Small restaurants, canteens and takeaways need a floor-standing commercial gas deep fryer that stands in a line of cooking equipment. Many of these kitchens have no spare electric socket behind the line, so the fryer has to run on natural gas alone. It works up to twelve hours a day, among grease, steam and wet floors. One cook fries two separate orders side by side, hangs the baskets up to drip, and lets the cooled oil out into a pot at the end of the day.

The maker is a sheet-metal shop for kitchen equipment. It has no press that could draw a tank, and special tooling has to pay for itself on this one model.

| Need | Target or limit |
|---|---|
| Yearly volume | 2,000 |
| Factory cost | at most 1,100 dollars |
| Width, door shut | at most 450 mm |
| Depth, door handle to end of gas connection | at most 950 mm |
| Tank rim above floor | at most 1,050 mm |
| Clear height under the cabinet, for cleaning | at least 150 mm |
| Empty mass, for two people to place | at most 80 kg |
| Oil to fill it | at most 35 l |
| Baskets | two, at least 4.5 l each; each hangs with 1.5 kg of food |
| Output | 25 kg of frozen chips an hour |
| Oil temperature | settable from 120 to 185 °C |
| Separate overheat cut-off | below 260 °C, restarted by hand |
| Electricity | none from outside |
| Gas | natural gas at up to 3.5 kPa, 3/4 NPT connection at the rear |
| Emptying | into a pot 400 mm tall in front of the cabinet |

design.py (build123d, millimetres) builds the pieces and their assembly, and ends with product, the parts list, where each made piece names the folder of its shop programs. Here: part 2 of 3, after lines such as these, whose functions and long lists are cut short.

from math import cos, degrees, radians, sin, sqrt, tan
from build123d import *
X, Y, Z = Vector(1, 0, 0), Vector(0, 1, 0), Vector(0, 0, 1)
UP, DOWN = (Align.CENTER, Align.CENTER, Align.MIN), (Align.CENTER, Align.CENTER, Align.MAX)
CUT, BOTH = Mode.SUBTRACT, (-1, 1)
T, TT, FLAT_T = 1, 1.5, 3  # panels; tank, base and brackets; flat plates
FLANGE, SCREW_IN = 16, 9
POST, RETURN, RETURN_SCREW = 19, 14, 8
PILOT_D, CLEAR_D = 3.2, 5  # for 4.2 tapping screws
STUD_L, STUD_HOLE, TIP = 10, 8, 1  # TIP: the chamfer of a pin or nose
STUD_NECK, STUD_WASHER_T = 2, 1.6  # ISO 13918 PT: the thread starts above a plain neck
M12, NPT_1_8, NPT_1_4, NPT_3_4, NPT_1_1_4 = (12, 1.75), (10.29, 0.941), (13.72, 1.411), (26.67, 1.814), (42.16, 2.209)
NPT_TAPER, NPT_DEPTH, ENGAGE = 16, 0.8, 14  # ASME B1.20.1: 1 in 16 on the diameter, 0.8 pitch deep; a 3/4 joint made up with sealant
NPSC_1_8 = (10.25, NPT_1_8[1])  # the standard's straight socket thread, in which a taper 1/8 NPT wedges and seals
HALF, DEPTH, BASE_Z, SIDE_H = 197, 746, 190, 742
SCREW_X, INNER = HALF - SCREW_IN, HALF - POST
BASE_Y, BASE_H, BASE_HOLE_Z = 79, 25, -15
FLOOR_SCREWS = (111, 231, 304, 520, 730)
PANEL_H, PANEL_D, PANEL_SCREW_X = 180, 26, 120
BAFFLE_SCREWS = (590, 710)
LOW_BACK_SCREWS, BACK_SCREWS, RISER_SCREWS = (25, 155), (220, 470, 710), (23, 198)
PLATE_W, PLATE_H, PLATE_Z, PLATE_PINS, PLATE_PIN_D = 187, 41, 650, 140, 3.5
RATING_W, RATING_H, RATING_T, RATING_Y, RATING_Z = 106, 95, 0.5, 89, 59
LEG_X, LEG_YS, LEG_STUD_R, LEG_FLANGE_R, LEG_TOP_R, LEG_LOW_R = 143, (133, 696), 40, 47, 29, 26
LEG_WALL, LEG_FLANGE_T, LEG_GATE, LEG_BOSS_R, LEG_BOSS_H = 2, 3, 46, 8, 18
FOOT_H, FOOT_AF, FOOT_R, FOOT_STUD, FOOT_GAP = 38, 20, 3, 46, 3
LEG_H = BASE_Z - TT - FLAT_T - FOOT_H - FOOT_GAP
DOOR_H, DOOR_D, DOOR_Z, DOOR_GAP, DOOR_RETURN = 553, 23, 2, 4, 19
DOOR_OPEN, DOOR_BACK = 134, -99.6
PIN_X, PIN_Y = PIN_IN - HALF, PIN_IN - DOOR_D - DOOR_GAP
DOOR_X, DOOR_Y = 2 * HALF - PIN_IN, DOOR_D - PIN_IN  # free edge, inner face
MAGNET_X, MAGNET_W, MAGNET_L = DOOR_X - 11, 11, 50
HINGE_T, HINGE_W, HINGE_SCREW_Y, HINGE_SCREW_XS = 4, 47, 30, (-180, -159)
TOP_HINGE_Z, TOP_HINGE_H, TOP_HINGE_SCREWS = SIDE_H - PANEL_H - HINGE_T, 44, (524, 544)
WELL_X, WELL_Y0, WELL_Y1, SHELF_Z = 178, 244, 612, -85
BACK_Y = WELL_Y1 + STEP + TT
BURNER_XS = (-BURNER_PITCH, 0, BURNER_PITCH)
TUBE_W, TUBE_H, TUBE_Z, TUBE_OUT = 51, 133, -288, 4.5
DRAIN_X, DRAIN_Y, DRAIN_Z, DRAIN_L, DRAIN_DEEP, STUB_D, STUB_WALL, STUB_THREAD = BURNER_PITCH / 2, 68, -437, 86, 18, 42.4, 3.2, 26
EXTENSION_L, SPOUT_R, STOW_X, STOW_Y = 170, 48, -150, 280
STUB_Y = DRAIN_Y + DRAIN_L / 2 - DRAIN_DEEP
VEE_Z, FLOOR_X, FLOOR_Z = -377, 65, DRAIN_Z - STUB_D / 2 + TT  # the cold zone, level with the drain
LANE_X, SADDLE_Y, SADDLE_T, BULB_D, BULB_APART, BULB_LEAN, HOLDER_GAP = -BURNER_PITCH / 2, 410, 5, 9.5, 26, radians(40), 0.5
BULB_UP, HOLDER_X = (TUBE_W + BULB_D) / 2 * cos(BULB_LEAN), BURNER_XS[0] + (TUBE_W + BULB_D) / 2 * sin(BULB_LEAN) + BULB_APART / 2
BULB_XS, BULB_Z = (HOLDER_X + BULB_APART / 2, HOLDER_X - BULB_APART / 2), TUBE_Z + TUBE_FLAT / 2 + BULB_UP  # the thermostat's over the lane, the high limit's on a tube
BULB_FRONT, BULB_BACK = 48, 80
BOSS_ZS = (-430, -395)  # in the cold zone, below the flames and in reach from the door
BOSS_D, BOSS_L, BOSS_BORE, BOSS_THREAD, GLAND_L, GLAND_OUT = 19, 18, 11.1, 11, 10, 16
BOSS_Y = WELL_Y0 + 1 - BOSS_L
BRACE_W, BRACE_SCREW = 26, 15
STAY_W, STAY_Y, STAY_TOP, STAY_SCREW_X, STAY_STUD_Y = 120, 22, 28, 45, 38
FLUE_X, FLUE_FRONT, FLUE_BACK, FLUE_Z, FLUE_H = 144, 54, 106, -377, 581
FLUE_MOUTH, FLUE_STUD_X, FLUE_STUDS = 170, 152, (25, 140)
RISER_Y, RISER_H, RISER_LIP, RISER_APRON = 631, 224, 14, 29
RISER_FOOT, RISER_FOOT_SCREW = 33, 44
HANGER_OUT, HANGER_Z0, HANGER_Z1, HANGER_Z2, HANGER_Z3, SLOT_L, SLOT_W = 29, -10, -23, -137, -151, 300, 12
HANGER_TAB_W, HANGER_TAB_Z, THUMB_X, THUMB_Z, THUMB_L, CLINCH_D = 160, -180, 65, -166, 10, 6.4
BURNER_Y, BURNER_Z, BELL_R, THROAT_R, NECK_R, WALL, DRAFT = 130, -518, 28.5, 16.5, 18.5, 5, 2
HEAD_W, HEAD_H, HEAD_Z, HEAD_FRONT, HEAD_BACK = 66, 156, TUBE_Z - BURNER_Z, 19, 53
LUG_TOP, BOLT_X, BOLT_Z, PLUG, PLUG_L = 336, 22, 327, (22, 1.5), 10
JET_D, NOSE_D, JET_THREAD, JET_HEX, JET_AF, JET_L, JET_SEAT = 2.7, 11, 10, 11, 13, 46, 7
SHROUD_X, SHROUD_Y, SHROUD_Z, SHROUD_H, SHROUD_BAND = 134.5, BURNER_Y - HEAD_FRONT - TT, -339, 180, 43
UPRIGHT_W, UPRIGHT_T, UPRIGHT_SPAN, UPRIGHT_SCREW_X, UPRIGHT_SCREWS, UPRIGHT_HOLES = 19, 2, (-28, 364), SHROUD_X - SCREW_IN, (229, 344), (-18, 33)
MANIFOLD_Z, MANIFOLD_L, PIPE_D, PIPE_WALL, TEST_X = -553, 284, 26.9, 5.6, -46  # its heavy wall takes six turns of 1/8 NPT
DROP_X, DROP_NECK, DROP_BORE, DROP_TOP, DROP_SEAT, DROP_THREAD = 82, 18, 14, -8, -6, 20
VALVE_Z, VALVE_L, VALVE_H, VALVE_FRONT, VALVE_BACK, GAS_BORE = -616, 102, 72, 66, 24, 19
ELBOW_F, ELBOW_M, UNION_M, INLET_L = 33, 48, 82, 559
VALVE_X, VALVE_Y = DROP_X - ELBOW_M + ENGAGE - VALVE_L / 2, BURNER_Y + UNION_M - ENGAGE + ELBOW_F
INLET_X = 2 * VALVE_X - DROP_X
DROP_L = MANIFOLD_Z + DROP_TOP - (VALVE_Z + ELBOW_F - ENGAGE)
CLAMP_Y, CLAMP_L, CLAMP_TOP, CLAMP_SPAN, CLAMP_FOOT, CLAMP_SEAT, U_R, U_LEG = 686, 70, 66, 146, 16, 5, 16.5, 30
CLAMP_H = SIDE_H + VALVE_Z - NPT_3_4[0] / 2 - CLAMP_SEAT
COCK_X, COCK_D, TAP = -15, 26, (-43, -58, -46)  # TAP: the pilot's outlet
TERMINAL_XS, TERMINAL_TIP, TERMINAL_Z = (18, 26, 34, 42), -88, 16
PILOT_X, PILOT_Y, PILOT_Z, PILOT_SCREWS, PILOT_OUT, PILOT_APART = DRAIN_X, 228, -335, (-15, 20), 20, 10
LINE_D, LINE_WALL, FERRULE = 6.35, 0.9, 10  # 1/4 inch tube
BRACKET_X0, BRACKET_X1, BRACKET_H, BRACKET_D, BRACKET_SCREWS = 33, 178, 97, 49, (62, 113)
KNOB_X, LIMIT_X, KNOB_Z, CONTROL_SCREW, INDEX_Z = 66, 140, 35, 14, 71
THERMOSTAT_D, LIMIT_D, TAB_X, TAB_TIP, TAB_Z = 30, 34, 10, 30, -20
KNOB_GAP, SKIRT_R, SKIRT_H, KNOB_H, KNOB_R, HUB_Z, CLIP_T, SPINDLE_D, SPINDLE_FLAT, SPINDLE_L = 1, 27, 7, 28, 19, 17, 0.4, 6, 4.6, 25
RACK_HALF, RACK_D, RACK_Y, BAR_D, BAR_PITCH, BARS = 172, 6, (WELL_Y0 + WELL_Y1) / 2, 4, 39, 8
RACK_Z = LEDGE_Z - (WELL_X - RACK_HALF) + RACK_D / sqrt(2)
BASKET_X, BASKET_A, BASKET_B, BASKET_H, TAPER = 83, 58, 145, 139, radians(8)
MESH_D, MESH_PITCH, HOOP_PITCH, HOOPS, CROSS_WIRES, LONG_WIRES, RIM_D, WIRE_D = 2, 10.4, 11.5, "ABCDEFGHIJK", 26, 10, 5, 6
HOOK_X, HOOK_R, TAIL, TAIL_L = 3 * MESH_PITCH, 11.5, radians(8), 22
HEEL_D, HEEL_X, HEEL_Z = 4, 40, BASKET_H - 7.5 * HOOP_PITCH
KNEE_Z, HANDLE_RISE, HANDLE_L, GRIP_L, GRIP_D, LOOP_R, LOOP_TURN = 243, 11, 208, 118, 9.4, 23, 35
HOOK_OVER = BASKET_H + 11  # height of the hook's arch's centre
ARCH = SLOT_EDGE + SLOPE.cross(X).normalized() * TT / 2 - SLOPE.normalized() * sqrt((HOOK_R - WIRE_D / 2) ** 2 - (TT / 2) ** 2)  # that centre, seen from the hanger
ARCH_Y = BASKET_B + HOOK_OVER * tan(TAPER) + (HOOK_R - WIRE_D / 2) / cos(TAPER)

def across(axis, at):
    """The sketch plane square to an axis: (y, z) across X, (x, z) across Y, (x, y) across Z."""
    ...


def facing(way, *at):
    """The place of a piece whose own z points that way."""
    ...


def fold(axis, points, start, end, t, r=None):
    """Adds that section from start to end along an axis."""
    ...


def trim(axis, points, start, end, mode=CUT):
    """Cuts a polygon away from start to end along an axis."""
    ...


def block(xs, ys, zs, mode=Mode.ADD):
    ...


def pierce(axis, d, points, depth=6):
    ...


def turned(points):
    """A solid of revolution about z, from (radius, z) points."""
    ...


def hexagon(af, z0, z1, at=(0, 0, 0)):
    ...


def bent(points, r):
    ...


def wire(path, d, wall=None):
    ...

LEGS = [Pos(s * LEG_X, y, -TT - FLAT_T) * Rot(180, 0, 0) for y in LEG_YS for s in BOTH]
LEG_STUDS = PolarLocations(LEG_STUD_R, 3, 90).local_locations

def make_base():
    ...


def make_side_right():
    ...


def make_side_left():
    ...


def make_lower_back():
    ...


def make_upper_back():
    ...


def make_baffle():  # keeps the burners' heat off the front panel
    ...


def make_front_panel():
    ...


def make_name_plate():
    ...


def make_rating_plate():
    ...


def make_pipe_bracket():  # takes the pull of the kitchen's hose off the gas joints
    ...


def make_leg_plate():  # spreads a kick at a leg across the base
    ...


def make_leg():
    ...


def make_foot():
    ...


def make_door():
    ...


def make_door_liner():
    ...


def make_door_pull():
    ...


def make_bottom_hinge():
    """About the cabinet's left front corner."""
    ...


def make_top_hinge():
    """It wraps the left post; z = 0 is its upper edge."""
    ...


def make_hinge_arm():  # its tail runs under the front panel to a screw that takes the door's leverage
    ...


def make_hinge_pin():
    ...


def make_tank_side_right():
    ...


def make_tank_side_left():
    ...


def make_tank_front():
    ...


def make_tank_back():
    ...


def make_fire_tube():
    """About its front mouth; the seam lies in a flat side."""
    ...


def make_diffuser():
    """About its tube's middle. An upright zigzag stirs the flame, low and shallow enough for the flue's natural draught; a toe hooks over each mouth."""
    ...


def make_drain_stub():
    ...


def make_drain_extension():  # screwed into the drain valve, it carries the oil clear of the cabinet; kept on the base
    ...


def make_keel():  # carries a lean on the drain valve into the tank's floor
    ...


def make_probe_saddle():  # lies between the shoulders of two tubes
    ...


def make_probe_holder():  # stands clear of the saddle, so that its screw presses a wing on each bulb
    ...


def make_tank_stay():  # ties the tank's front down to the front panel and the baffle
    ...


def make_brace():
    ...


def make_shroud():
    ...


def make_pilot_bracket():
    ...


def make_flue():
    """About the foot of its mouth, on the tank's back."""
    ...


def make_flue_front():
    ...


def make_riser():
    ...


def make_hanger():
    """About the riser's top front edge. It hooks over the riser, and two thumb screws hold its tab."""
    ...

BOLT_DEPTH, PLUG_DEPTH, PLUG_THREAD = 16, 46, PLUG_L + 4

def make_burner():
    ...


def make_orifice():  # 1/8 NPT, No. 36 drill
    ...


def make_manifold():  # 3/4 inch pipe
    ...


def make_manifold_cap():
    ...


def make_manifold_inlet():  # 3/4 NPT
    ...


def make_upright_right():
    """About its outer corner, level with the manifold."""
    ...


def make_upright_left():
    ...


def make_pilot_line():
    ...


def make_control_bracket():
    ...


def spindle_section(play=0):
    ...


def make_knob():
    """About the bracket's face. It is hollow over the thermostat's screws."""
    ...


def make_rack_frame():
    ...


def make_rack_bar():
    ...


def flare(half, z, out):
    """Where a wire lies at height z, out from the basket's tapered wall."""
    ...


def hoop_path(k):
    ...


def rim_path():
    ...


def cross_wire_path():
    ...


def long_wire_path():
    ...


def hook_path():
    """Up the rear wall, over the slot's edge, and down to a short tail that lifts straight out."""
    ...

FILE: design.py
def heel_path():
    """A bow across the rear wall. It bears on the hanger's face and keeps the hung basket level."""
    wall, face = flare(BASKET_B, HEEL_Z, HEEL_D / 2), ARCH_Y - ARCH.Y - HANGER_OUT - HEEL_D / 2
    with BuildLine(Plane.XY.offset(HEEL_Z)) as bow:
        Line((HEEL_X, face), (-HEEL_X, face))
        for s in BOTH:
            ThreePointArc((s * HEEL_X, face), (s * (HEEL_X + (face - wall) / 2), (face + wall) / 2), (s * HEEL_X, wall))
            Line((s * HEEL_X, wall), (s * HEEL_X / 2, wall))
    return bow.wire()


HANDLE = Plane((0, -flare(BASKET_B, KNEE_Z, -WIRE_D / 2), KNEE_Z), X).rotated((-HANDLE_RISE, 0, 0))  # the handle runs along its -y


def stem_path(x, length):
    """Up the front wall and along the handle."""
    return bent([(x, -flare(BASKET_B, 10, -WIRE_D / 2), 10), HANDLE.origin + X * x, HANDLE.from_local_coords((x, -length))], 10)


def eye_path(start):
    """The handle's two legs from start onward and the eye between them, in the handle's plane."""
    with BuildLine() as eye:
        leg = Line((MESH_PITCH, -start), (MESH_PITCH, -HANDLE_L))
        neck = JernArc(leg @ 1, leg % 1, 15, LOOP_TURN)
        run = PolarLine(neck @ 1, (LOOP_R * cos(radians(LOOP_TURN)) - (neck @ 1).X) / sin(radians(LOOP_TURN)), direction=neck % 1)
        mirror(about=Plane.YZ)
        JernArc(run @ 1, run % 1, LOOP_R, -180 - 2 * LOOP_TURN)
    return eye.wire()


def handle_path():
    legs = [stem_path(s * MESH_PITCH, GRIP_L) for s in BOTH]
    return Wire([*legs[0].edges(), *(HANDLE * eye_path(GRIP_L)).edges(), *legs[1].edges()])


def handle_brace_path():
    return stem_path(0, HANDLE_L - GRIP_L + 30)


def make_hoop(k):
    return wire(hoop_path(k), MESH_D)


def make_basket_rim():
    return wire(rim_path(), RIM_D)


def make_cross_wire():
    return wire(cross_wire_path(), MESH_D)


def make_long_wire():
    return wire(long_wire_path(), MESH_D)


def make_hook():
    return wire(hook_path(), WIRE_D)


def make_heel():
    return wire(heel_path(), HEEL_D)


def make_handle():
    return wire(handle_path(), WIRE_D)


def make_handle_brace():
    return wire(handle_brace_path(), WIRE_D)


def make_grip(solid=False):
    start = HANDLE_L - GRIP_L
    with BuildPart() as grip:
        add(wire(eye_path(start), GRIP_D))
        block((-MESH_PITCH, MESH_PITCH), (-start, 2 - HANDLE_L), (0.5 - GRIP_D / 2, GRIP_D / 2 - 0.5))
        if not solid:
            add(wire(eye_path(start), WIRE_D), mode=CUT)
            pierce(Y, WIRE_D, [(0, -start, 0)], 60)
    return grip.part


# ---- Bought parts
def screw(d, length, head, high):
    with BuildPart() as part:
        Cylinder(head / 2, high, align=UP)
        fillet(part.edges().group_by(Axis.Z)[-1], high / 2)
        with Locations((0, 0, high)):  # cross recess
            Box(d, d / 5, high, mode=CUT)
            Box(d / 5, d, high, mode=CUT)
        Cylinder(d / 2, length, align=DOWN)
        chamfer(part.edges().group_by(Axis.Z)[0], d / 8)
    return part.part


def make_bolt():
    with BuildPart() as bolt:
        hexagon(10, 0, 4)
        Cylinder(3, 12, align=DOWN)
    return bolt.part


def make_stud():
    return turned([(0, 0), (3.25, 0), (3.25, 0.8), (2.25, 1), (2.25, STUD_NECK), (2.5, STUD_NECK), (2.5, STUD_L - 0.5), (2, STUD_L), (0, STUD_L)])


def make_stud_washer():  # on thin sheet it keeps the nut above the stud's neck; its bore passes the stud's flange
    return turned([(3.55, 0), (6.35, 0), (6.35, STUD_WASHER_T), (3.55, STUD_WASHER_T)])


def make_flange_nut():
    with BuildPart() as nut:
        Cylinder(5.9, 1, align=UP)
        hexagon(8, 1, 5)
        Hole(2.5)
    return nut.part


def make_clamp_nut():
    with BuildPart() as nut:
        hexagon(10, 0, 5.2)
        Hole(3)
    return nut.part


def make_u_bolt():
    with BuildLine() as bow:
        CenterArc((0, 0), U_R, 0, 180)
        for s in BOTH:
            Line((s * U_R, 0), (s * U_R, -U_LEG))
    return wire(bow.wire(), 6)


def make_clamp_saddle():  # backs the bracket under the nuts
    with BuildPart() as saddle:
        Box(2 * U_R + 14, 16, CLAMP_SEAT + 8, align=UP)
        pierce(Y, NPT_3_4[0], [(0, 0, CLAMP_SEAT + NPT_3_4[0] / 2)], 20)
        with GridLocations(2 * U_R, 0, 2, 1):
            Hole(3.3)
    return saddle.part


def make_thumb_screw():
    return turned([(0, -THUMB_L), (2, -THUMB_L), (2.5, 0.5 - THUMB_L), (2.5, 0), (5, 0), (5, 7.5), (10, 7.5), (10, 11.5), (0, 11.5)])


def make_clinch_nut():
    return turned([(2.5, -0.9), (CLINCH_D / 2, -0.9), (CLINCH_D / 2, 0), (4.35, 0), (4.35, 2), (2.5, 2)])


def make_push_nut():
    return turned([(PLATE_PIN_D / 2, 0.8), (3, 0), (5.5, 0), (5.5, 0.3), (3.1, 0.3), (PLATE_PIN_D / 2, 1.2)])


def make_core_plug():
    with BuildPart() as plug:
        Cylinder(PLUG[0] / 2, PLUG_L, align=DOWN)
        with BuildSketch():
            RegularPolygon(5, 6, major_radius=False)
        extrude(amount=-5, mode=CUT)
    return plug.part


def make_washer():
    return turned([(2.15, 0), (6, 0), (6, 1), (2.15, 1)])


def make_test_plug():
    with BuildPart() as plug:
        Cylinder(NPT_1_8[0] / 2, 10, align=UP)
        block((-3.5, 3.5), (-3.5, 3.5), (10, 18))
    return plug.part


def make_magnet():
    """About the door's inner face; two barbs snap behind it."""
    w, l = MAGNET_W / 2 - 0.1, MAGNET_L / 2 - 0.1
    with BuildPart() as catch:
        block((-w, w), (-14, 0), (-l, l))
        block((-w - 1, w + 1), (0, DOOR_GAP - 1), (-l - 4, l + 4))
        for s in BOTH:
            block((s * 1.5, s * 3), (0, DOOR_GAP), (-22, 22))
            trim(X, [(-T, s * l), (-T, s * (l + 0.6)), (-8, s * l)], -3, 3, Mode.ADD)
    return catch.part


def make_drain_valve():  # seats and stem seal lie inside the unit
    with BuildPart() as body:
        add(turned([(0, -25), (25, -25), (25, 25), (0, 25)]))
        for s in BOTH:
            hexagon(50, *sorted((s * (DRAIN_L / 2 - DRAIN_DEEP - 6), s * DRAIN_L / 2)))
        with Locations(facing(X, 0, 0, 0)):
            Cylinder(9, 32, align=UP)
            Cylinder(5.1, 32, align=UP, mode=CUT)
            Sphere(22.6, mode=CUT)
        Cylinder(16, DRAIN_L, mode=CUT)
        pierce(Z, NPT_1_1_4[0], [(0, 0, s * DRAIN_L / 2) for s in BOTH], 2 * DRAIN_DEEP)
    return body.part


def make_drain_lever():
    """Ball, stem and lever, shut."""
    with BuildPart() as lever:
        with Locations(facing(X, 0, 0, 0)):
            Sphere(22.5)
            Cylinder(5, 43, align=UP)
        pierce(Y, 32, [(0, 0, 0)], 50)
        fold(Z, [(35.5, -12), (35.5, 18), (51, 34), (51, 60)], -10, 10, 3)
        with BuildSketch(across(X, 47)):  # sleeve
            with Locations((82, 0)):
                SlotOverall(84, 23)
        extrude(amount=5)
        with BuildSketch(across(X, 35.5)):
            RegularPolygon(9, 6)
        extrude(amount=6)
    return lever.part


def make_spout():
    with BuildLine(Plane.XZ) as arc:
        JernArc((0, 0), (0, 1), SPOUT_R, -90)
    return wire(arc.wire(), STUB_D, STUB_WALL)

def make_gas_valve():
    """Combination valve: gas runs from -x to +x through the cock."""
    x, y, z = TAP
    with BuildPart() as valve:
        block((-VALVE_L / 2, VALVE_L / 2), (-VALVE_FRONT, VALVE_BACK), (-VALVE_H / 2, VALVE_H / 2))
        fillet(valve.edges().filter_by(Axis.X), 2)
        block((TERMINAL_XS[0] - 4, TERMINAL_XS[-1] + 4), (TERMINAL_TIP + 8, -VALVE_FRONT), (-10, 22))
        with Locations(facing(-Y, 30, -VALVE_FRONT, -23)):  # the regulator's cap
            Cylinder(8, 10, align=UP)
        hexagon(11, 0, FERRULE, TAP)
        with Locations(TAP):
            Cylinder(LINE_D / 2, FERRULE, align=UP, mode=CUT)
        for at in TERMINAL_XS:  # TP, TH/TP, TH and the safety magnet
            block((at - 3, at + 3), (TERMINAL_TIP, TERMINAL_TIP + 8), (TERMINAL_Z - 0.4, TERMINAL_Z + 0.4))
        add(wire(bent([TAP, (x, y, -24), (15, y, -24), (15, 0, -24), (15, 0, 0)], 5), 4.4), mode=CUT)  # the pilot's way
        pierce(X, GAS_BORE, [(0, 0, 0)], VALVE_L)
        pierce(X, NPT_3_4[0], [(s * VALVE_L / 2, 0, 0) for s in BOTH], 2 * ENGAGE)
        pierce(Y, COCK_D + 0.1, [(COCK_X, -VALVE_FRONT, 0)], 2 * (VALVE_FRONT + 16))
        pierce(Y, COCK_D + 4.1, [(COCK_X, 15, 0)], 2.2)  # for the cock's collar
    return valve.part


def make_gas_knob():
    """Knob and cock, off."""
    r, face = COCK_D / 2, VALVE_FRONT + 1
    with BuildPart() as knob:
        add(turned([(0, -16), (r + 2, -16), (r + 2, -14), (r, -14), (r, face), (r + 3, face), (r + 2, face + 19), (0, face + 19)]))
        block((-3, 3), (-r, r), (face + 19, face + 29))
        pierce(Y, GAS_BORE - 3, [(0, 0, 0)], 2 * COCK_D)
    return knob.part


def pipe_elbow(reach):
    """3/4 NPT: socket toward +z, male end toward +x."""
    r = 16
    with BuildPart() as elbow:
        add(wire(bent([(0, 0, ELBOW_F), (0, 0, 0), (reach, 0, 0)], r), NPT_3_4[0], (NPT_3_4[0] - GAS_BORE) / 2))
        add(turned([(11, r), (15, r), (17.5, r + 4), (17.5, ELBOW_F), (11, ELBOW_F)]))
        pierce(Z, NPT_3_4[0], [(0, 0, ELBOW_F)], 2 * ENGAGE)
    return elbow.part


def make_elbow():
    return pipe_elbow(ELBOW_M)


def make_union():  # the gas valve comes off at its nut
    with BuildPart() as union:
        add(pipe_elbow(UNION_M))
        for af, start, end in ((48, 28, 50), (30, 50, 62)):  # nut and tailpiece
            with BuildSketch(across(X, start)):
                RegularPolygon(af / 2, 6, major_radius=False)
                Circle(GAS_BORE / 2 + 1, mode=CUT)
            extrude(amount=end - start)
    return union.part


def make_inlet_pipe():
    r, bore = NPT_3_4[0] / 2, 20.9 / 2  # schedule 40
    return turned([(bore, 0), (r, 0), (r, INLET_L), (bore, INLET_L)])


def make_pilot():
    """Pilot burner with a two-way hood, and the thermopile beside it."""
    with BuildPart() as pilot:
        block((-10, 10), (-TT, 0), (PILOT_SCREWS[0] - 6, PILOT_SCREWS[1] + 6))
        block((-17, 17), (-PILOT_OUT - 7, 0), (0, 6))
        with Locations((PILOT_APART, -PILOT_OUT, -8)):
            Cylinder(4.5, 48, align=UP)
        block((-19, 3), (-PILOT_OUT - 5, -PILOT_OUT + 5), (39, 40))
        block((-14, -6), (-PILOT_OUT - 5, -PILOT_OUT - 3), (30, 40))
        hexagon(11, -12, 0, (-PILOT_APART, -PILOT_OUT, 0))
        with Locations((-PILOT_APART, -PILOT_OUT)):
            Cylinder(4.5, 34, align=UP)
            Cylinder(2.2, 70, mode=CUT)
        pierce(Z, LINE_D, [(-PILOT_APART, -PILOT_OUT, -12)], 2 * FERRULE)
        pierce(Y, CLEAR_D, [(0, 0, z) for z in PILOT_SCREWS])
    return pilot.part


def make_gland_boss():  # 1/4 NPT
    with BuildPart() as boss:
        Cylinder(BOSS_D / 2, BOSS_L, align=UP)
        Cylinder(BOSS_BORE / 2, BOSS_L, align=UP, mode=CUT)
        Cylinder(NPT_1_4[0] / 2, BOSS_THREAD, align=UP, mode=CUT)
    return boss.part


def make_gland():  # its packing seals round the capillary
    with BuildPart() as gland:
        add(turned([(0, -GLAND_OUT), (4.5, -GLAND_OUT), (4.5, -2), (NPT_1_4[0] / 2, -2), (NPT_1_4[0] / 2, GLAND_L), (0, GLAND_L)]))
        hexagon(14, -10, -2)
    return gland.part


def make_bulb():
    """About the place where it is clamped."""
    return turned([(0, -BULB_FRONT), (1.5, -BULB_FRONT), (BULB_D / 2, 8 - BULB_FRONT), (BULB_D / 2, BULB_BACK - 8), (2, BULB_BACK), (0, BULB_BACK)])


def control(deep):
    """A switch body behind its panel, with two M4 holes and two push-on terminals."""
    with BuildPart() as body:
        Box(36, 44, deep, align=DOWN)
        fillet(body.edges().filter_by(Axis.Z), 3)
        for s in BOTH:
            block((s * TAB_X - 3, s * TAB_X + 3), (0, TAB_TIP), (TAB_Z - 0.4, TAB_Z + 0.4))
        pierce(Z, 4, [(0, s * CONTROL_SCREW, 0) for s in BOTH], 14)
    return body.part


def make_thermostat():
    with BuildPart() as thermostat:
        add(control(THERMOSTAT_D))
        pierce(Z, SPINDLE_D + 0.1, [(0, 0, 0)], 20)
    return thermostat.part


def make_spindle():
    with BuildPart() as spindle:
        Cylinder(SPINDLE_D / 2, 22)
        extrude(spindle_section(), SPINDLE_L)
    return spindle.part


def make_knob_clip():
    return extrude(Plane.XY.offset(HUB_Z) * (spindle_section(CLIP_T) - spindle_section()), SPINDLE_L - HUB_Z)


def make_high_limit():
    with BuildPart() as limit:
        add(control(LIMIT_D))
        Cylinder(3.5, 7, align=UP)  # reset button
    return limit.part


if __name__ == "__main__":
    CAB = Pos(0, 0, BASE_Z)
    TANK = Pos(0, 0, BASE_Z + SIDE_H)
    DOOR = CAB * Pos(PIN_X, PIN_Y, DOOR_Z) * Rot(0, 0, -DOOR_OPEN)
    FLUE = TANK * Pos(0, WELL_Y1 + TT, FLUE_Z)
    HANGER = TANK * Pos(0, RISER_Y, RISER_H)
    MANIFOLD = TANK * Pos(0, BURNER_Y, MANIFOLD_Z)
    VALVE = TANK * Pos(VALVE_X, VALVE_Y, VALVE_Z)
    CLAMP = CAB * Pos(INLET_X, CLAMP_Y)
    STOWED = CAB * Plane((STOW_X, STOW_Y, STUB_D / 2), X, Y).location
    PILOT = TANK * Pos(PILOT_X, PILOT_Y, PILOT_Z)
    SADDLE = TANK * Pos(HOLDER_X, SADDLE_Y, BULB_Z - BULB_D / 2 - SADDLE_T)
    THUMBS = [HANGER * facing(-Y, s * THUMB_X, -TT, THUMB_Z) for s in BOTH]
    FRONT = Plane.XZ.location  # own z toward the cook, own y up
    DRAIN = TANK * Pos(DRAIN_X, DRAIN_Y, DRAIN_Z) * FRONT
    DIAL, LIMIT = (CAB * Pos(x, BASE_Y, KNOB_Z) * FRONT for x in (KNOB_X, LIMIT_X))
    BURNERS = [TANK * Pos(x, BURNER_Y, BURNER_Z) for x in BURNER_XS]
    BASKETS = [HANGER * Pos(ARCH + Vector(s * BASKET_X, -ARCH_Y, -HOOK_OVER)) for s in BOTH]
    CROSSES, LONGS = GridLocations(0, MESH_PITCH, 1, CROSS_WIRES).local_locations, GridLocations(MESH_PITCH, 0, LONG_WIRES, 1).local_locations
    LEG_BOLTS = [CAB * leg * p for leg in LEGS for p in LEG_STUDS]
    FLUE_BOLTS = [FLUE * facing(Y, s * FLUE_STUD_X, 0, z) for s in BOTH for z in FLUE_STUDS]
    STAY_BOLTS = [TANK * facing(-Z, s * STAY_SCREW_X, STAY_STUD_Y, SHELF_Z - TT) for s in BOTH]
    STUD_WASHERS = [p * Pos(0, 0, t) for bolts, t in ((FLUE_BOLTS, T), (STAY_BOLTS, TT)) for p in bolts]
    SCREWS = {
        "left side": [CAB * Pos(-SCREW_X, y, T) for y in FLOOR_SCREWS],
        "right side": [CAB * Pos(SCREW_X, y, T) for y in FLOOR_SCREWS],
        "baffle left": [CAB * facing(X, T - INNER, RETURN_SCREW, z) for z in BAFFLE_SCREWS],
        "baffle right": [CAB * facing(-X, INNER - T, RETURN_SCREW, z) for z in BAFFLE_SCREWS],
        "panel top": [TANK * Pos(s * PANEL_SCREW_X, SCREW_IN) for s in BOTH],
        "panel bottom": [TANK * facing(-Z, PANEL_SCREW_X, SCREW_IN, -PANEL_H)],
        "pilot": [PILOT * facing(-Y, 0, -TT, z) for z in PILOT_SCREWS],
        "uprights": [TANK * facing(-Y, s * UPRIGHT_SCREW_X, SHROUD_Y - UPRIGHT_T, MANIFOLD_Z + z) for s in BOTH for z in UPRIGHT_SCREWS],
        "brace": [TANK * Pos(s * SCREW_X, BACK_Y + BRACE_SCREW, TT) for s in BOTH],
        "stay": [TANK * facing(-Z, s * STAY_SCREW_X, SCREW_IN, -PANEL_H - TT) for s in BOTH],
        "bracket": [CAB * facing(-Y, x, BASE_Y - T, BASE_HOLE_Z) for x in BRACKET_SCREWS],
        "lower back": [CAB * facing(Y, s * SCREW_X, DEPTH + T, z) for s in BOTH for z in LOW_BACK_SCREWS],
        "upper back": [CAB * facing(Y, s * SCREW_X, DEPTH + T, z) for s in BOTH for z in (*BACK_SCREWS, *(SIDE_H + z for z in RISER_SCREWS))],
        "top hinge": [CAB * facing(X, TT - INNER, RETURN_SCREW, z) for z in TOP_HINGE_SCREWS],
        "riser left": [TANK * Pos(-SCREW_X, RISER_Y + RISER_FOOT_SCREW, T)],
        "riser right": [TANK * Pos(SCREW_X, RISER_Y + RISER_FOOT_SCREW, T)],
    }
    HINGE_SCREWS = [CAB * facing(-Z, -PANEL_SCREW_X, SCREW_IN, TOP_HINGE_Z), *(CAB * facing(-Y, x, BASE_Y - HINGE_T, BASE_HOLE_Z) for x in HINGE_SCREW_XS)]
    FEET = [Pos(p.position.X, p.position.Y) for p in LEGS]
    leg, foot, stud, nut, push_nut = make_leg(), make_foot(), make_stud(), make_flange_nut(), make_push_nut()
    tapping, m4, bolt, pin = screw(4.2, 9.5, 8, 3.4), screw(4, 6, 8, 3.1), make_bolt(), make_hinge_pin()
    tube, diffuser, boss, bulb, bar = make_fire_tube(), make_diffuser(), make_gland_boss(), make_bulb(), make_rack_bar()
    burner, plug, orifice, cap, elbow = make_burner(), make_core_plug(), make_orifice(), make_manifold_cap(), make_elbow()
    rim, cross, long, hook, handle, brace, grip = make_basket_rim(), make_cross_wire(), make_long_wire(), make_hook(), make_handle(), make_handle_brace(), make_grip()
    hoops = [make_hoop(k) for k in range(len(HOOPS))]

    assembly = Compound(children=[
        CAB * make_base(),  # Base-1
        *[CAB * Pos(0, y, -TT) * make_leg_plate() for y in LEG_YS],  # Leg plate
        CLAMP * make_pipe_bracket(),  # Pipe bracket-1
        *[CAB * p * leg for p in LEGS],  # Leg
        *[p * foot for p in FEET],  # Foot
        *[p * stud for p in LEG_BOLTS + FLUE_BOLTS + STAY_BOLTS],  # Stud
        *[p * Pos(0, 0, LEG_FLANGE_T) * nut for p in LEG_BOLTS],  # Nut
        *[p * make_stud_washer() for p in STUD_WASHERS],  # Stud washer
        *[p * Pos(0, 0, STUD_WASHER_T) * nut for p in STUD_WASHERS],  # Nut
        CAB * Pos(-HALF, 0) * make_side_left(),  # Side left-1
        CAB * Pos(HALF, 0) * make_side_right(),  # Side right-1
        CAB * Pos(0, DEPTH) * make_lower_back(),  # Lower back-1
        CAB * Pos(0, DEPTH) * make_upper_back(),  # Upper back-1
        TANK * make_baffle(),  # Baffle-1
        TANK * make_front_panel(),  # Front panel-1
        CAB * Pos(0, -PANEL_D, PLATE_Z) * FRONT * make_name_plate(),  # Name plate-1
        *[CAB * facing(Y, s * PLATE_PINS / 2, T - PANEL_D, PLATE_Z) * push_nut for s in BOTH],  # Push nut
        CAB * Pos(T - HALF, RATING_Y, RATING_Z) * Plane.YZ.location * make_rating_plate(),  # Rating plate-1
        DOOR * make_door(),  # Door-1
        DOOR * make_door_liner(),  # Door liner-1
        DOOR * Pos(DOOR_X, 0, DOOR_H) * make_door_pull(),  # Door pull-1
        DOOR * Pos(MAGNET_X, DOOR_Y, DOOR_H / 2) * make_magnet(),  # Magnet-1
        CAB * Pos(-HALF, 0) * make_bottom_hinge(),  # Bottom hinge-1
        CAB * Pos(-HALF, 0, TOP_HINGE_Z) * make_top_hinge(),  # Top hinge-1
        CAB * Pos(-HALF, 0, TOP_HINGE_Z) * make_hinge_arm(),  # Hinge arm-1
        CAB * Pos(PIN_X, PIN_Y) * pin,  # Hinge pin-1
        CAB * facing(-Z, PIN_X, PIN_Y, TOP_HINGE_Z) * pin,  # Hinge pin-2
        TANK * make_tank_side_left(),  # Tank side left-1
        TANK * make_tank_side_right(),  # Tank side right-1
        TANK * make_tank_front(),  # Tank front-1
        TANK * make_tank_back(),  # Tank back-1
        *[TANK * Pos(x, WELL_Y0 - TUBE_OUT, TUBE_Z) * tube for x in BURNER_XS],  # Fire tube
        *[TANK * Pos(x, (WELL_Y0 + WELL_Y1) / 2, TUBE_Z) * diffuser for x in BURNER_XS],  # Diffuser
        TANK * facing(Y, DRAIN_X, STUB_Y, DRAIN_Z) * make_drain_stub(),  # Drain stub-1
        TANK * Pos(DRAIN_X, WELL_Y0, FLOOR_Z - TT) * make_keel(),  # Keel-1
        *[TANK * facing(Y, LANE_X, BOSS_Y, z) * boss for z in BOSS_ZS],  # Gland boss
        *[TANK * facing(Y, LANE_X, BOSS_Y, z) * make_gland() for z in BOSS_ZS],  # Gland
        TANK * facing(Y, BULB_XS[0], SADDLE_Y, BULB_Z) * bulb,  # Thermostat bulb-1
        TANK * facing(Y, BULB_XS[1], SADDLE_Y, BULB_Z) * bulb,  # Limit bulb-1
        SADDLE * make_probe_saddle(),  # Probe saddle-1
        SADDLE * Pos(0, 0, SADDLE_T) * make_probe_holder(),  # Probe holder-1
        SADDLE * Pos(0, 0, SADDLE_T + HOLDER_GAP + T) * screw(5, 6, 9.5, 3.7),  # Holder screw-1
        TANK * Pos(0, BACK_Y) * make_brace(),  # Brace-1
        TANK * make_tank_stay(),  # Tank stay-1
        TANK * Pos(0, SHROUD_Y, SHROUD_Z) * make_shroud(),  # Shroud-1
        PILOT * make_pilot_bracket(),  # Pilot bracket-1
        PILOT * make_pilot(),  # Pilot-1
        FLUE * make_flue(),  # Flue-1
        FLUE * make_flue_front(),  # Flue front-1
        TANK * Pos(0, RISER_Y) * make_riser(),  # Riser-1
        HANGER * make_hanger(),  # Hanger-1
        *[p * make_thumb_screw() for p in THUMBS],  # Thumb screw
        *[HANGER * facing(Y, s * THUMB_X, T, THUMB_Z) * make_clinch_nut() for s in BOTH],  # Clinch nut
        *[p * burner for p in BURNERS],  # Burner
        *[p * Pos(0, 0, LUG_TOP) * plug for p in BURNERS],  # Core plug
        *[p * facing(-Y, s * BOLT_X, -HEAD_FRONT - TT, BOLT_Z) * bolt for p in BURNERS for s in BOTH],  # Burner bolt

        MANIFOLD * make_manifold(),  # Manifold-1
        *[MANIFOLD * facing(s * X, s * MANIFOLD_L / 2, 0, 0) * cap for s in BOTH],  # Manifold cap
        MANIFOLD * Pos(DROP_X, 0, DROP_TOP - DROP_L) * make_manifold_inlet(),  # Manifold inlet-1
        *[MANIFOLD * Pos(x, 0, JET_SEAT) * orifice for x in BURNER_XS],  # Orifice
        MANIFOLD * facing(-Y, TEST_X, -JET_SEAT - 1, 0) * make_test_plug(),  # Test plug-1
        TANK * Pos(-SHROUD_X - UPRIGHT_T, SHROUD_Y - UPRIGHT_T, MANIFOLD_Z) * make_upright_left(),  # Upright left-1
        TANK * Pos(SHROUD_X + UPRIGHT_T, SHROUD_Y - UPRIGHT_T, MANIFOLD_Z) * make_upright_right(),  # Upright right-1
        VALVE * make_gas_valve(),  # Gas valve-1
        VALVE * Pos(COCK_X, 0) * FRONT * make_gas_knob(),  # Gas knob-1
        TANK * Pos(DROP_X, BURNER_Y, VALVE_Z) * Rot(0, 0, 90) * make_union(),  # Union-1
        TANK * Plane((DROP_X, VALVE_Y, VALVE_Z), -X, -Y).location * elbow,  # Elbow-1
        TANK * Plane((INLET_X, VALVE_Y, VALVE_Z), X, Y).location * elbow,  # Elbow-2
        TANK * facing(Y, INLET_X, VALVE_Y + ELBOW_F - ENGAGE, VALVE_Z) * make_inlet_pipe(),  # Inlet pipe-1
        CLAMP * Pos(0, 0, CLAMP_H) * make_clamp_saddle(),  # Clamp saddle-1
        CLAMP * Pos(0, 0, CLAMP_H + CLAMP_SEAT + NPT_3_4[0] + 3 - U_R) * FRONT * make_u_bolt(),  # U-bolt-1
        *[CLAMP * facing(-Z, s * U_R, 0, CLAMP_H - TT) * make_clamp_nut() for s in BOTH],  # Clamp nut
        TANK * make_pilot_line(),  # Pilot line-1
        DRAIN * make_drain_valve(),  # Drain valve-1
        DRAIN * make_drain_lever(),  # Drain lever-1
        STOWED * make_drain_extension(),  # Drain extension-1
        STOWED * Pos(0, 0, EXTENSION_L) * make_spout(),  # Spout-1
        CAB * Pos(0, BASE_Y - T) * make_control_bracket(),  # Control bracket-1
        DIAL * make_thermostat(),  # Thermostat-1
        DIAL * Pos(0, 0, T) * make_spindle(),  # Spindle-1
        DIAL * Pos(0, 0, T) * make_knob(),  # Knob-1
        DIAL * Pos(0, 0, T) * make_knob_clip(),  # Knob clip-1
        LIMIT * make_high_limit(),  # High limit-1
        *[p * Pos(0, s * CONTROL_SCREW, T) * m4 for p in (DIAL, LIMIT) for s in BOTH],  # Machine screw
        CAB * Pos(-SCREW_X, HINGE_SCREW_Y, T) * make_washer(),  # Washer-1
        CAB * Pos(-SCREW_X, HINGE_SCREW_Y, T + 1) * m4,  # Machine screw-5
        *[p * screw(4.2, 13, 8, 3.4) for p in HINGE_SCREWS],  # Hinge screw
        *[p * tapping for places in SCREWS.values() for p in places],  # Screw
        TANK * Pos(0, RACK_Y, RACK_Z) * make_rack_frame(),  # Rack frame-1
        *[TANK * Pos(0, RACK_Y, RACK_Z + (RACK_D + BAR_D) / 2) * p * bar for p in GridLocations(BAR_PITCH, 0, BARS, 1).local_locations],  # Rack bar
        *[p * rim for p in BASKETS],  # Basket rim
        *[p * q * cross for p in BASKETS for q in CROSSES],  # Cross wire
        *[p * q * long for p in BASKETS for q in LONGS],  # Long wire
        *[p * hoops[0] for p in BASKETS],  # Hoop A
        *[p * hoops[1] for p in BASKETS],  # Hoop B
        *[p * hoops[2] for p in BASKETS],  # Hoop C
        *[p * hoops[3] for p in BASKETS],  # Hoop D
        *[p * hoops[4] for p in BASKETS],  # Hoop E
        *[p * hoops[5] for p in BASKETS],  # Hoop F
        *[p * hoops[6] for p in BASKETS],  # Hoop G
        *[p * hoops[7] for p in BASKETS],  # Hoop H
        *[p * hoops[8] for p in BASKETS],  # Hoop I
        *[p * hoops[9] for p in BASKETS],  # Hoop J
        *[p * hoops[10] for p in BASKETS],  # Hoop K
        *[p * hook for p in BASKETS],  # Hook
        *[p * make_heel() for p in BASKETS],  # Heel
        *[p * handle for p in BASKETS],  # Handle
        *[p * brace for p in BASKETS],  # Handle brace
        *[p * HANDLE.location * grip for p in BASKETS],  # Grip
    ])

    def copies(name, first, last=None):
        """Names of copies first to last, or of the first so many."""
        return [f"{name}-{k}" for k in (range(first, last + 1) if last else range(1, first + 1))]

    def put(names, way, travel):
        return {"put": [names] if isinstance(names, str) else names, "from": way, "travel": travel}

    def screws(key, *way_in):
        first = sum(len(SCREWS[k]) for k in list(SCREWS)[:list(SCREWS).index(key)])
        return {"put": copies("Screw", first + 1, first + len(SCREWS[key])), "path": [SCREWS[key][0].z_axis.direction * 12, *way_in]}

    def made(name, material, finish=None):
        return {"folder": name.lower().replace(" ", "_"), "material": material, "finish": finish or "stainless steel"}

    def thread(size, male, start, end):
        return {"male": male, "d": size[0], "pitch": size[1], "from": start, "to": end}

    def bought(name, material, finish, grams, *threads):
        return {"bought": name, "material": material, "finish": finish, "grams": grams, "threads": list(threads)}

    def at(place, *point):
        return (place * Pos(*point)).position

    def basket(n):
        """The copies of basket n, its joins and its steps."""
        rim, hook, heel, handle, brace, grip = (f"{name}-{n}" for name in ("Basket rim", "Hook", "Heel", "Handle", "Handle brace", "Grip"))
        crosses, longs = (copies(name, (n - 1) * count + 1, n * count) for name, count in (("Cross wire", CROSS_WIRES), ("Long wire", LONG_WIRES)))
        rings = [f"Hoop {letter}-{n}" for letter in HOOPS]
        joins = [[name, ring, "weld"] for ring in (rim, *rings) for name in (*crosses, *longs, hook, handle, brace)]  # resistance welds; the floor's crossings have them too
        joins += [[heel, hook, "weld"], [grip, handle, "overmould"], [grip, brace, "overmould"]]
        steps = [{"put": [rim]}, put(crosses, Z, 150), put(longs, Z, 150), put(rings, -Z, 150), put([hook, handle, brace], Z, 150), put(heel, Y, 30),
                 {"put": [grip], "in_place": "poured"}]  # moulded onto the handle's end
        return [rim, *crosses, *longs, *rings, hook, heel, handle, brace, grip], joins, steps

    def cable(d, finish, *stations):
        return {"d": d, "finish": finish, "through": [["frame", Vector(point), Vector(way)] for point, way in stations]}

    def switch_lead(tab, switch, side, lane):
        """From a terminal of the gas valve, in under the control bracket's lip, to a switch."""
        end, top = at(switch, side * TAB_X, TAB_TIP, TAB_Z), BASE_Z + BRACKET_H
        return cable(2, "white glass-fibre braid", (tab, -Y), ((tab.X, tab.Y - 10, top + 5), -Z), ((end.X - 12, end.Y + 8 + lane, top - 12), X), (end, -Z))

    def thermopile_lead(tab, side):
        """Down beside the drain and between manifold and valve."""
        start, x = at(PILOT, PILOT_APART + 2 * side, -PILOT_OUT, -8), DRAIN_X + 32 + 2 * side
        return cable(2, "red glass-fibre braid", (start, -Z), (at(TANK, x, start.Y, DRAIN_Z), -Z), (at(MANIFOLD, tab.X, 35, -17), -Y), (tab + Vector(0, -10, 10), -Z), (tab, Y))

    def capillary(k, switch, deep):
        """From a bulb down the oil lane to its gland; from there behind the burners' feet and under the gas valve to the back of its switch."""
        x, y, z, left = LANE_X + 3 - 6 * k, SADDLE_Y - BULB_FRONT - 30, BOSS_ZS[k], VALVE_X - VALVE_L / 2 - 6 - 3 * k
        return [cable(1.5, "stainless steel", (at(TANK, BULB_XS[k], SADDLE_Y - BULB_FRONT, BULB_Z), -Y), (at(TANK, x, y, BULB_Z - 30), -Z), (at(TANK, x, y, z + 30), -Z),
                      (at(TANK, LANE_X, WELL_Y0 + 15, z), -Y), (at(TANK, LANE_X, BOSS_Y + GLAND_L, z), -Y)),
                cable(1.5, "stainless steel", (at(TANK, LANE_X, BOSS_Y - GLAND_OUT, z), -Y), (at(TANK, left, BOSS_Y - 40, z - 30), -Z), (at(TANK, left, BOSS_Y - 40, VALVE_Z), -Z),
                      (at(TANK, VALVE_X - 30, BURNER_Y + 20 + 3 * k, VALVE_Z - 56), X), (at(switch, -30, 25, -deep - 38), X), (at(switch, 0, 0, -deep), -Y))]

    TP, TH_TP, TH, SAFETY = (at(VALVE, x, TERMINAL_TIP, TERMINAL_Z) for x in TERMINAL_XS)
    LEFT, RIGHT = basket(1), basket(2)
    STEEL_304 = ["Keel", "Hinge pin", "Tank side left", "Tank side right", "Tank front", "Tank back", "Fire tube", "Probe saddle", "Probe holder",
                 "Pilot line", "Rack frame", "Rack bar", "Basket rim", "Cross wire", "Long wire", "Hook", "Heel", "Handle", "Handle brace", *(f"Hoop {letter}" for letter in HOOPS)]
    STEEL_430 = ["Base", "Leg plate", "Hinge arm", "Side left", "Side right", "Front panel", "Door", "Door liner", "Door pull", "Bottom hinge", "Top hinge", "Diffuser", "Brace", "Shroud", "Pilot bracket",
                 "Flue", "Flue front", "Upper back", "Riser", "Hanger", "Tank stay", "Pipe bracket"]
    GAS_VALVE = "millivolt combination gas valve 3/4 NPT, inlet to 3.5 kPa, with pilot safety magnet, operator and regulator set to 1.0 kPa"
    DRAIN_VALVE = "fryer drain ball valve 1-1/4 NPT, full bore, PTFE seats, 230 C"
    THERMOSTAT = "millivolt capillary thermostat 93-204 C"
    M4_HOLES = [thread((4, 0.7), False, [0, s * CONTROL_SCREW, 0], [0, s * CONTROL_SCREW, -7]) for s in BOTH]
    ELBOW_SOCKET = thread(NPT_3_4, False, [0, 0, ELBOW_F], [0, 0, ELBOW_F - ENGAGE])
    THUMB_OUT = 360 * THUMB_L / 0.8
    TANK_WALLS = ["Tank side left-1", "Tank side right-1"]
    LIFT, LIFT_OFF = Vector(0, -sin(TAIL), cos(TAIL)), 200
    DIP = at(TANK, BASKET_X, WELL_Y0 + flare(BASKET_B, BASKET_H, 3), RACK_Z + RACK_D / 2 + BAR_D) - BASKETS[1].position - LIFT * LIFT_OFF  # from there down onto the rack
    FAR = 50000
    DIP_TURN = round(degrees((DIP.length - 2) / FAR), 3)

    product = {
        "name": "Gas deep fryer",
        "yearly": 2000,
        "pieces": {
            **{name: made(name, "stainless steel 304") for name in STEEL_304},
            **{name: made(name, "stainless steel 430") for name in STEEL_430},
            **{name: made(name, "galvanised steel DX51D", "zinc steel") for name in ("Lower back", "Baffle", "Control bracket")},
            **{name: made(name, "mild steel S235", "black paint") for name in ("Manifold cap", "Upright left", "Upright right")},
            **{name: made(name, "stainless steel 304") | {"threads": [thread(NPT_1_1_4, True, [0, 0, 0], [0, 0, STUB_THREAD])]} for name in ("Drain stub", "Drain extension")},
            "Manifold inlet": made("Manifold inlet", "mild steel S235", "black paint") | {"threads": [thread(NPT_3_4, True, [0, 0, 0], [0, 0, DROP_THREAD])]},
            "Leg": made("Leg", "zinc", "chrome") | {"threads": [thread(M12, False, [0, 0, LEG_H], [0, 0, LEG_H - LEG_BOSS_H])]},
            "Foot": made("Foot", "stainless steel 304") | {"threads": [thread(M12, True, [0, 0, FOOT_H + FOOT_GAP], [0, 0, FOOT_H + FOOT_STUD])]},
            "Name plate": made("Name plate", "ABS", "chrome"),
            "Rating plate": made("Rating plate", "aluminium 5052-H32", "aluminium"),
            "Burner": made("Burner", "cast iron", "cast iron") | {"threads": [thread(PLUG, False, [0, 0, LUG_TOP], [0, 0, LUG_TOP - PLUG_THREAD])]},
            "Orifice": made("Orifice", "brass C360", "brass") | {"threads": [thread(NPT_1_8, True, [0, 0, 0], [0, 0, JET_THREAD])]},
            "Manifold": made("Manifold", "mild steel S235", "black paint") | {"threads": [
                thread(NPSC_1_8, False, p + way * PIPE_D / 2, p + way * (PIPE_D / 2 - PIPE_WALL - 1)) for p, way in (*((X * x, Z) for x in BURNER_XS), (X * TEST_X, -Y))]},
            "Knob": made("Knob", "PA6-GF30", "black plastic"),
            "Grip": made("Grip", "silicone", "blue plastic"),
            **{name: {"bought": size, "material": "stainless steel 420", "finish": "stainless steel"} for name, size in (("Screw", "TAPPING 4.2x9.5"), ("Hinge screw", "TAPPING 4.2x13"))},
            **{name: {"bought": size, "material": "stainless steel 304", "finish": "stainless steel"} for name, size in (
                ("Machine screw", "ISO7045 M4x6"), ("Holder screw", "ISO7045 M5x6"), ("Burner bolt", "ISO4017 M6x12"), ("Clamp nut", "ISO4032 M6"))},
            "Clinch nut": {"bought": "CLINCH M5", "material": "stainless steel 420", "finish": "stainless steel"},
            "Thumb screw": bought("knurled thumb screw M5 x 10, with collar, head 20 x 11.5", "stainless steel 303", "stainless steel", 15, thread((5, 0.8), True, [0, 0, 0], [0, 0, -THUMB_L])),
            "U-bolt": bought("U-bolt M6 for 3/4 inch pipe", "stainless steel 304", "stainless steel", 25, *(thread((6, 1), True, [s * U_R, -8, 0], [s * U_R, -U_LEG, 0]) for s in BOTH)),
            "Clamp saddle": bought("saddle of a pipe clamp for 3/4 inch pipe", "stainless steel 304", "stainless steel", 50),
            "Spout": bought("butt-weld elbow 1-1/4 inch, 90 degrees, long radius", "stainless steel 304", "stainless steel", 230),
            "Washer": bought("large washer ISO7093 M4, 12 x 1", "stainless steel 304", "stainless steel", 0.8),
            "Knob clip": bought("knob spring clip for a flatted 6 spindle", "spring steel", "blackened steel", 0.5),
            "Stud": bought("weld stud M5 x 10, ISO 13918 PT, stainless A2", "stainless steel 304", "stainless steel", 1.6, thread((5, 0.8), True, [0, 0, STUD_NECK], [0, 0, STUD_L])),
            "Stud washer": bought("plain washer 1/4 inch, ASME B18.21.1 type B narrow, 7.1 x 12.7 x 1.6", "stainless steel 304", "stainless steel", 1.1),
            "Nut": bought("serrated flange nut M5, DIN 6923, stainless A2", "stainless steel 304", "stainless steel", 1.8, thread((5, 0.8), False, [0, 0, 0], [0, 0, 5])),
            "Push nut": bought("push-on spring clip nut for a 3.5 pin", "spring steel", "blackened steel", 0.2),
            "Core plug": bought("taper screw plug DIN906 M22x1.5", "steel", "blackened steel", 25, thread(PLUG, True, [0, 0, 0], [0, 0, -PLUG_L])),
            "Gland boss": bought("weld-in half coupling 1/4 NPT", "stainless steel 304", "stainless steel", 24, thread(NPT_1_4, False, [0, 0, 0], [0, 0, BOSS_THREAD])),
            "Test plug": bought("square-head pipe plug 1/8 NPT", "brass", "brass", 10, thread(NPT_1_8, True, [0, 0, 0], [0, 0, 10])),
            "Magnet": bought("snap-in magnetic catch 58 x 13, 3 kg", "ferrite magnet in a steel housing", "zinc steel", 35),
            "Elbow": bought("street elbow 3/4 NPT", "malleable iron", "blackened steel", 180, ELBOW_SOCKET, thread(NPT_3_4, True, [ELBOW_M - ENGAGE - 4, 0, 0], [ELBOW_M, 0, 0])),
            "Union": bought("union elbow 3/4 NPT, male and female, ground seat", "malleable iron", "blackened steel", 420,
                            ELBOW_SOCKET, thread(NPT_3_4, True, [UNION_M - ENGAGE - 4, 0, 0], [UNION_M, 0, 0])),
            "Inlet pipe": bought("pipe nipple 3/4 NPT x 22 inch", "steel", "blackened steel", 945,
                                 thread(NPT_3_4, True, [0, 0, 0], [0, 0, 20])),  # its far end has the same thread, for the kitchen's hose
            "Gas valve": bought(GAS_VALVE, "aluminium", "aluminium", 900, *(thread(NPT_3_4, False, [s * VALVE_L / 2, 0, 0], [s * (VALVE_L / 2 - ENGAGE), 0, 0]) for s in BOTH)),
            "Gas knob": bought(GAS_VALVE, "aluminium", "red plastic", 50),
            "Pilot": bought("two-way pilot burner, orifice 0.46, with thermopile 0.75 V", "stainless steel", "stainless steel", 90),
            "Drain valve": bought(DRAIN_VALVE, "stainless steel", "nickel", 650, *(thread(NPT_1_1_4, False, [0, 0, s * DRAIN_L / 2], [0, 0, s * (DRAIN_L / 2 - DRAIN_DEEP)]) for s in BOTH)),
            "Drain lever": bought(DRAIN_VALVE, "stainless steel", "blue", 220),
            "Thermostat": bought(THERMOSTAT, "steel", "zinc steel", 80, *M4_HOLES),
            "Spindle": bought(THERMOSTAT, "steel", "zinc steel", 7),
            "High limit": bought("millivolt high-limit cut-out switch 232 C, manual reset", "steel", "zinc steel", 90, *M4_HOLES),
            # each bulb is one unit with its capillary, gland and switch; it is fed in through the gland's boss and up the oil lane
            "Thermostat bulb": bought("thermostat's sensing bulb 9.5 x 128", "stainless steel", "stainless steel", 40),
            "Limit bulb": bought("high limit's sensing bulb 9.5 x 128", "stainless steel", "stainless steel", 40),
            "Gland": bought("capillary packing gland 1/4 NPT", "stainless steel", "stainless steel", 25, thread(NPT_1_4, True, [0, 0, -2], [0, 0, GLAND_L])),
        },
        "bodies": {"frame": [], "door": ["Door-1", "Door liner-1", "Door pull-1", "Magnet-1"], "dial": ["Spindle-1", "Knob-1", "Knob clip-1"], "cock": ["Gas knob-1"], "lever": ["Drain lever-1"],
                   **{f"foot {k}": [f"Foot-{k}"] for k in range(1, len(FEET) + 1)}, **{f"thumb screw {k}": [f"Thumb screw-{k}"] for k in (1, 2)},
                   "hanger": ["Hanger-1"], "left basket": LEFT[0], "right basket": RIGHT[0]},

        "joins": [
            *[[name, on, "weld"] for on, names in (("Leg plate-1", copies("Stud", 6)), ("Leg plate-2", copies("Stud", 7, 12)), ("Tank back-1", copies("Stud", 13, 16)),
                                                    ("Base-1", [*copies("Leg plate", 2), "Pipe bracket-1"])) for name in names],  # stud and spot welds
            *[[name, "Name plate-1", "clamp"] for name in copies("Push nut", 2)],
            ["Rating plate-1", "Side left-1", "glue"],
            ["Magnet-1", "Door-1", "snap"],
            *[[name, "Riser-1", "press"] for name in copies("Clinch nut", 2)],
            *[["Probe holder-1", name, "clamp"] for name in ("Thermostat bulb-1", "Limit bulb-1")],
            *[["Knob clip-1", name, "clamp"] for name in ("Spindle-1", "Knob-1")],
            *[["Pilot line-1", name, "crimp"] for name in ("Pilot-1", "Gas valve-1")],  # compression nuts and ferrules
            # TIG seams and tacks
            ["Door liner-1", "Door-1", "weld"], ["Door pull-1", "Door-1", "weld"],
            ["Hinge pin-1", "Bottom hinge-1", "weld"], ["Hinge pin-2", "Hinge arm-1", "weld"], ["Hinge arm-1", "Top hinge-1", "weld"],
            [*TANK_WALLS, "weld"], ["Keel-1", "Drain stub-1", "weld"], ["Keel-1", "Tank side right-1", "weld"],
            *[[name, end, "weld"] for name in TANK_WALLS + copies("Fire tube", 3) for end in ("Tank front-1", "Tank back-1")],
            *[[name, "Tank front-1", "weld"] for name in ("Drain stub-1", "Shroud-1", "Pilot bracket-1", *copies("Gland boss", 2), *copies("Stud", 17, 18))],
            *[["Probe saddle-1", name, "weld"] for name in copies("Fire tube", 2)],
            ["Brace-1", "Tank back-1", "weld"], ["Flue front-1", "Flue-1", "weld"], ["Spout-1", "Drain extension-1", "weld"],
            *[[name, "Manifold-1", "weld"] for name in ("Manifold inlet-1", "Upright left-1", "Upright right-1", *copies("Manifold cap", 2))],
            *[[name, "Rack frame-1", "weld"] for name in copies("Rack bar", BARS)],  # resistance welds
            *[["Rack frame-1", name, "rests"] for name in TANK_WALLS],
            *[[f"Diffuser-{k}", f"Fire tube-{k}", "rests"] for k in (1, 2, 3)],
            *[[name, "Base-1", "rests"] for name in ("Drain extension-1", "Spout-1")],
            *LEFT[1], *RIGHT[1],
        ],
        "joints": [
            {"name": "door", "type": "hinge", "on": "frame", "moves": "door", "at": DOOR.position, "axis": Z, "range": [DOOR_BACK, DOOR_OPEN], "holds_by": "hand"},  # shut, the magnet holds it
            {"name": "thermostat", "type": "hinge", "on": "frame", "moves": "dial", "at": DIAL.position, "axis": Y, "range": [0, 270], "holds_by": ["Spindle-1", "Thermostat-1"]},
            {"name": "gas", "type": "hinge", "on": "frame", "moves": "cock", "at": at(VALVE, COCK_X, 0, 0), "axis": -Y, "range": [0, 90], "holds_by": ["Gas knob-1", "Gas valve-1"]},  # it also pushes in to light the pilot
            {"name": "drain", "type": "hinge", "on": "frame", "moves": "lever", "at": DRAIN.position, "axis": X, "range": [0, 90], "holds_by": ["Drain lever-1", "Drain valve-1"]},
            *[{"name": f"foot {k}", "type": "screw", "on": "frame", "moves": f"foot {k}", "at": p.position, "axis": -Z, "pitch": M12[1], "range": [0, round(360 * FOOT_STUD / M12[1])],
               "holds_by": [f"Foot-{k}", f"Leg-{k}"], "comes_out": True} for k, p in enumerate(FEET, 1)],  # the first 25 mm keep 1.5 d of thread in the leg
            *[{"name": f"thumb screw {k}", "type": "screw", "on": "frame", "moves": f"thumb screw {k}", "at": p.position, "axis": -Y, "pitch": 0.8, "range": [0, THUMB_OUT],
               "holds_by": [f"Thumb screw-{k}", f"Clinch nut-{k}"], "comes_out": True} for k, p in enumerate(THUMBS, 1)],
            {"name": "hanger", "type": "slide", "on": "frame", "moves": "hanger", "at": HANGER.position, "axis": Z, "range": [0, -HANGER_TAB_Z], "comes_out": True,
             "after": {f"thumb screw {k}": THUMB_OUT for k in (1, 2)}, "holds_by": "hand"},  # with its screws out, it is lifted off for cleaning
            *[{"name": name, "type": "turn-slide", "on": "hanger", "moves": name, "axis": LIFT, "about": X, "at": p.position - DIP.normalized().cross(X) * FAR,
               "range": {"slide": [0, LIFT_OFF], "turn": [0, DIP_TURN]}, "after": {f"{name}.slide": LIFT_OFF}, "loose": True}
              for name, p in zip(("left basket", "right basket"), BASKETS)],
        ],
        "stops": [{"joint": "door", "at": DOOR_OPEN, "between": ["Magnet-1", "Side right-1"]}, {"joint": "door", "at": DOOR_BACK, "between": ["Door-1", "Side left-1"]}],
        "order": [
            {"put": ["Base-1"]},
            put(copies("Leg plate", 2), -Z, 30), put("Pipe bracket-1", Z, 20), put(copies("Stud", 12), -Z, 20),
            put(copies("Leg", 4), -Z, 20), put(copies("Nut", 12), -Z, 15), put(copies("Foot", 4), -Z, 60),
            put(["Side left-1", "Side right-1"], Z, 20), screws("left side", X * 50, Z * SIDE_H), screws("right side", X * -50, Z * SIDE_H), put("Rating plate-1", X, 10),
            put("Baffle-1", -Y, 30), screws("baffle left"), screws("baffle right"),
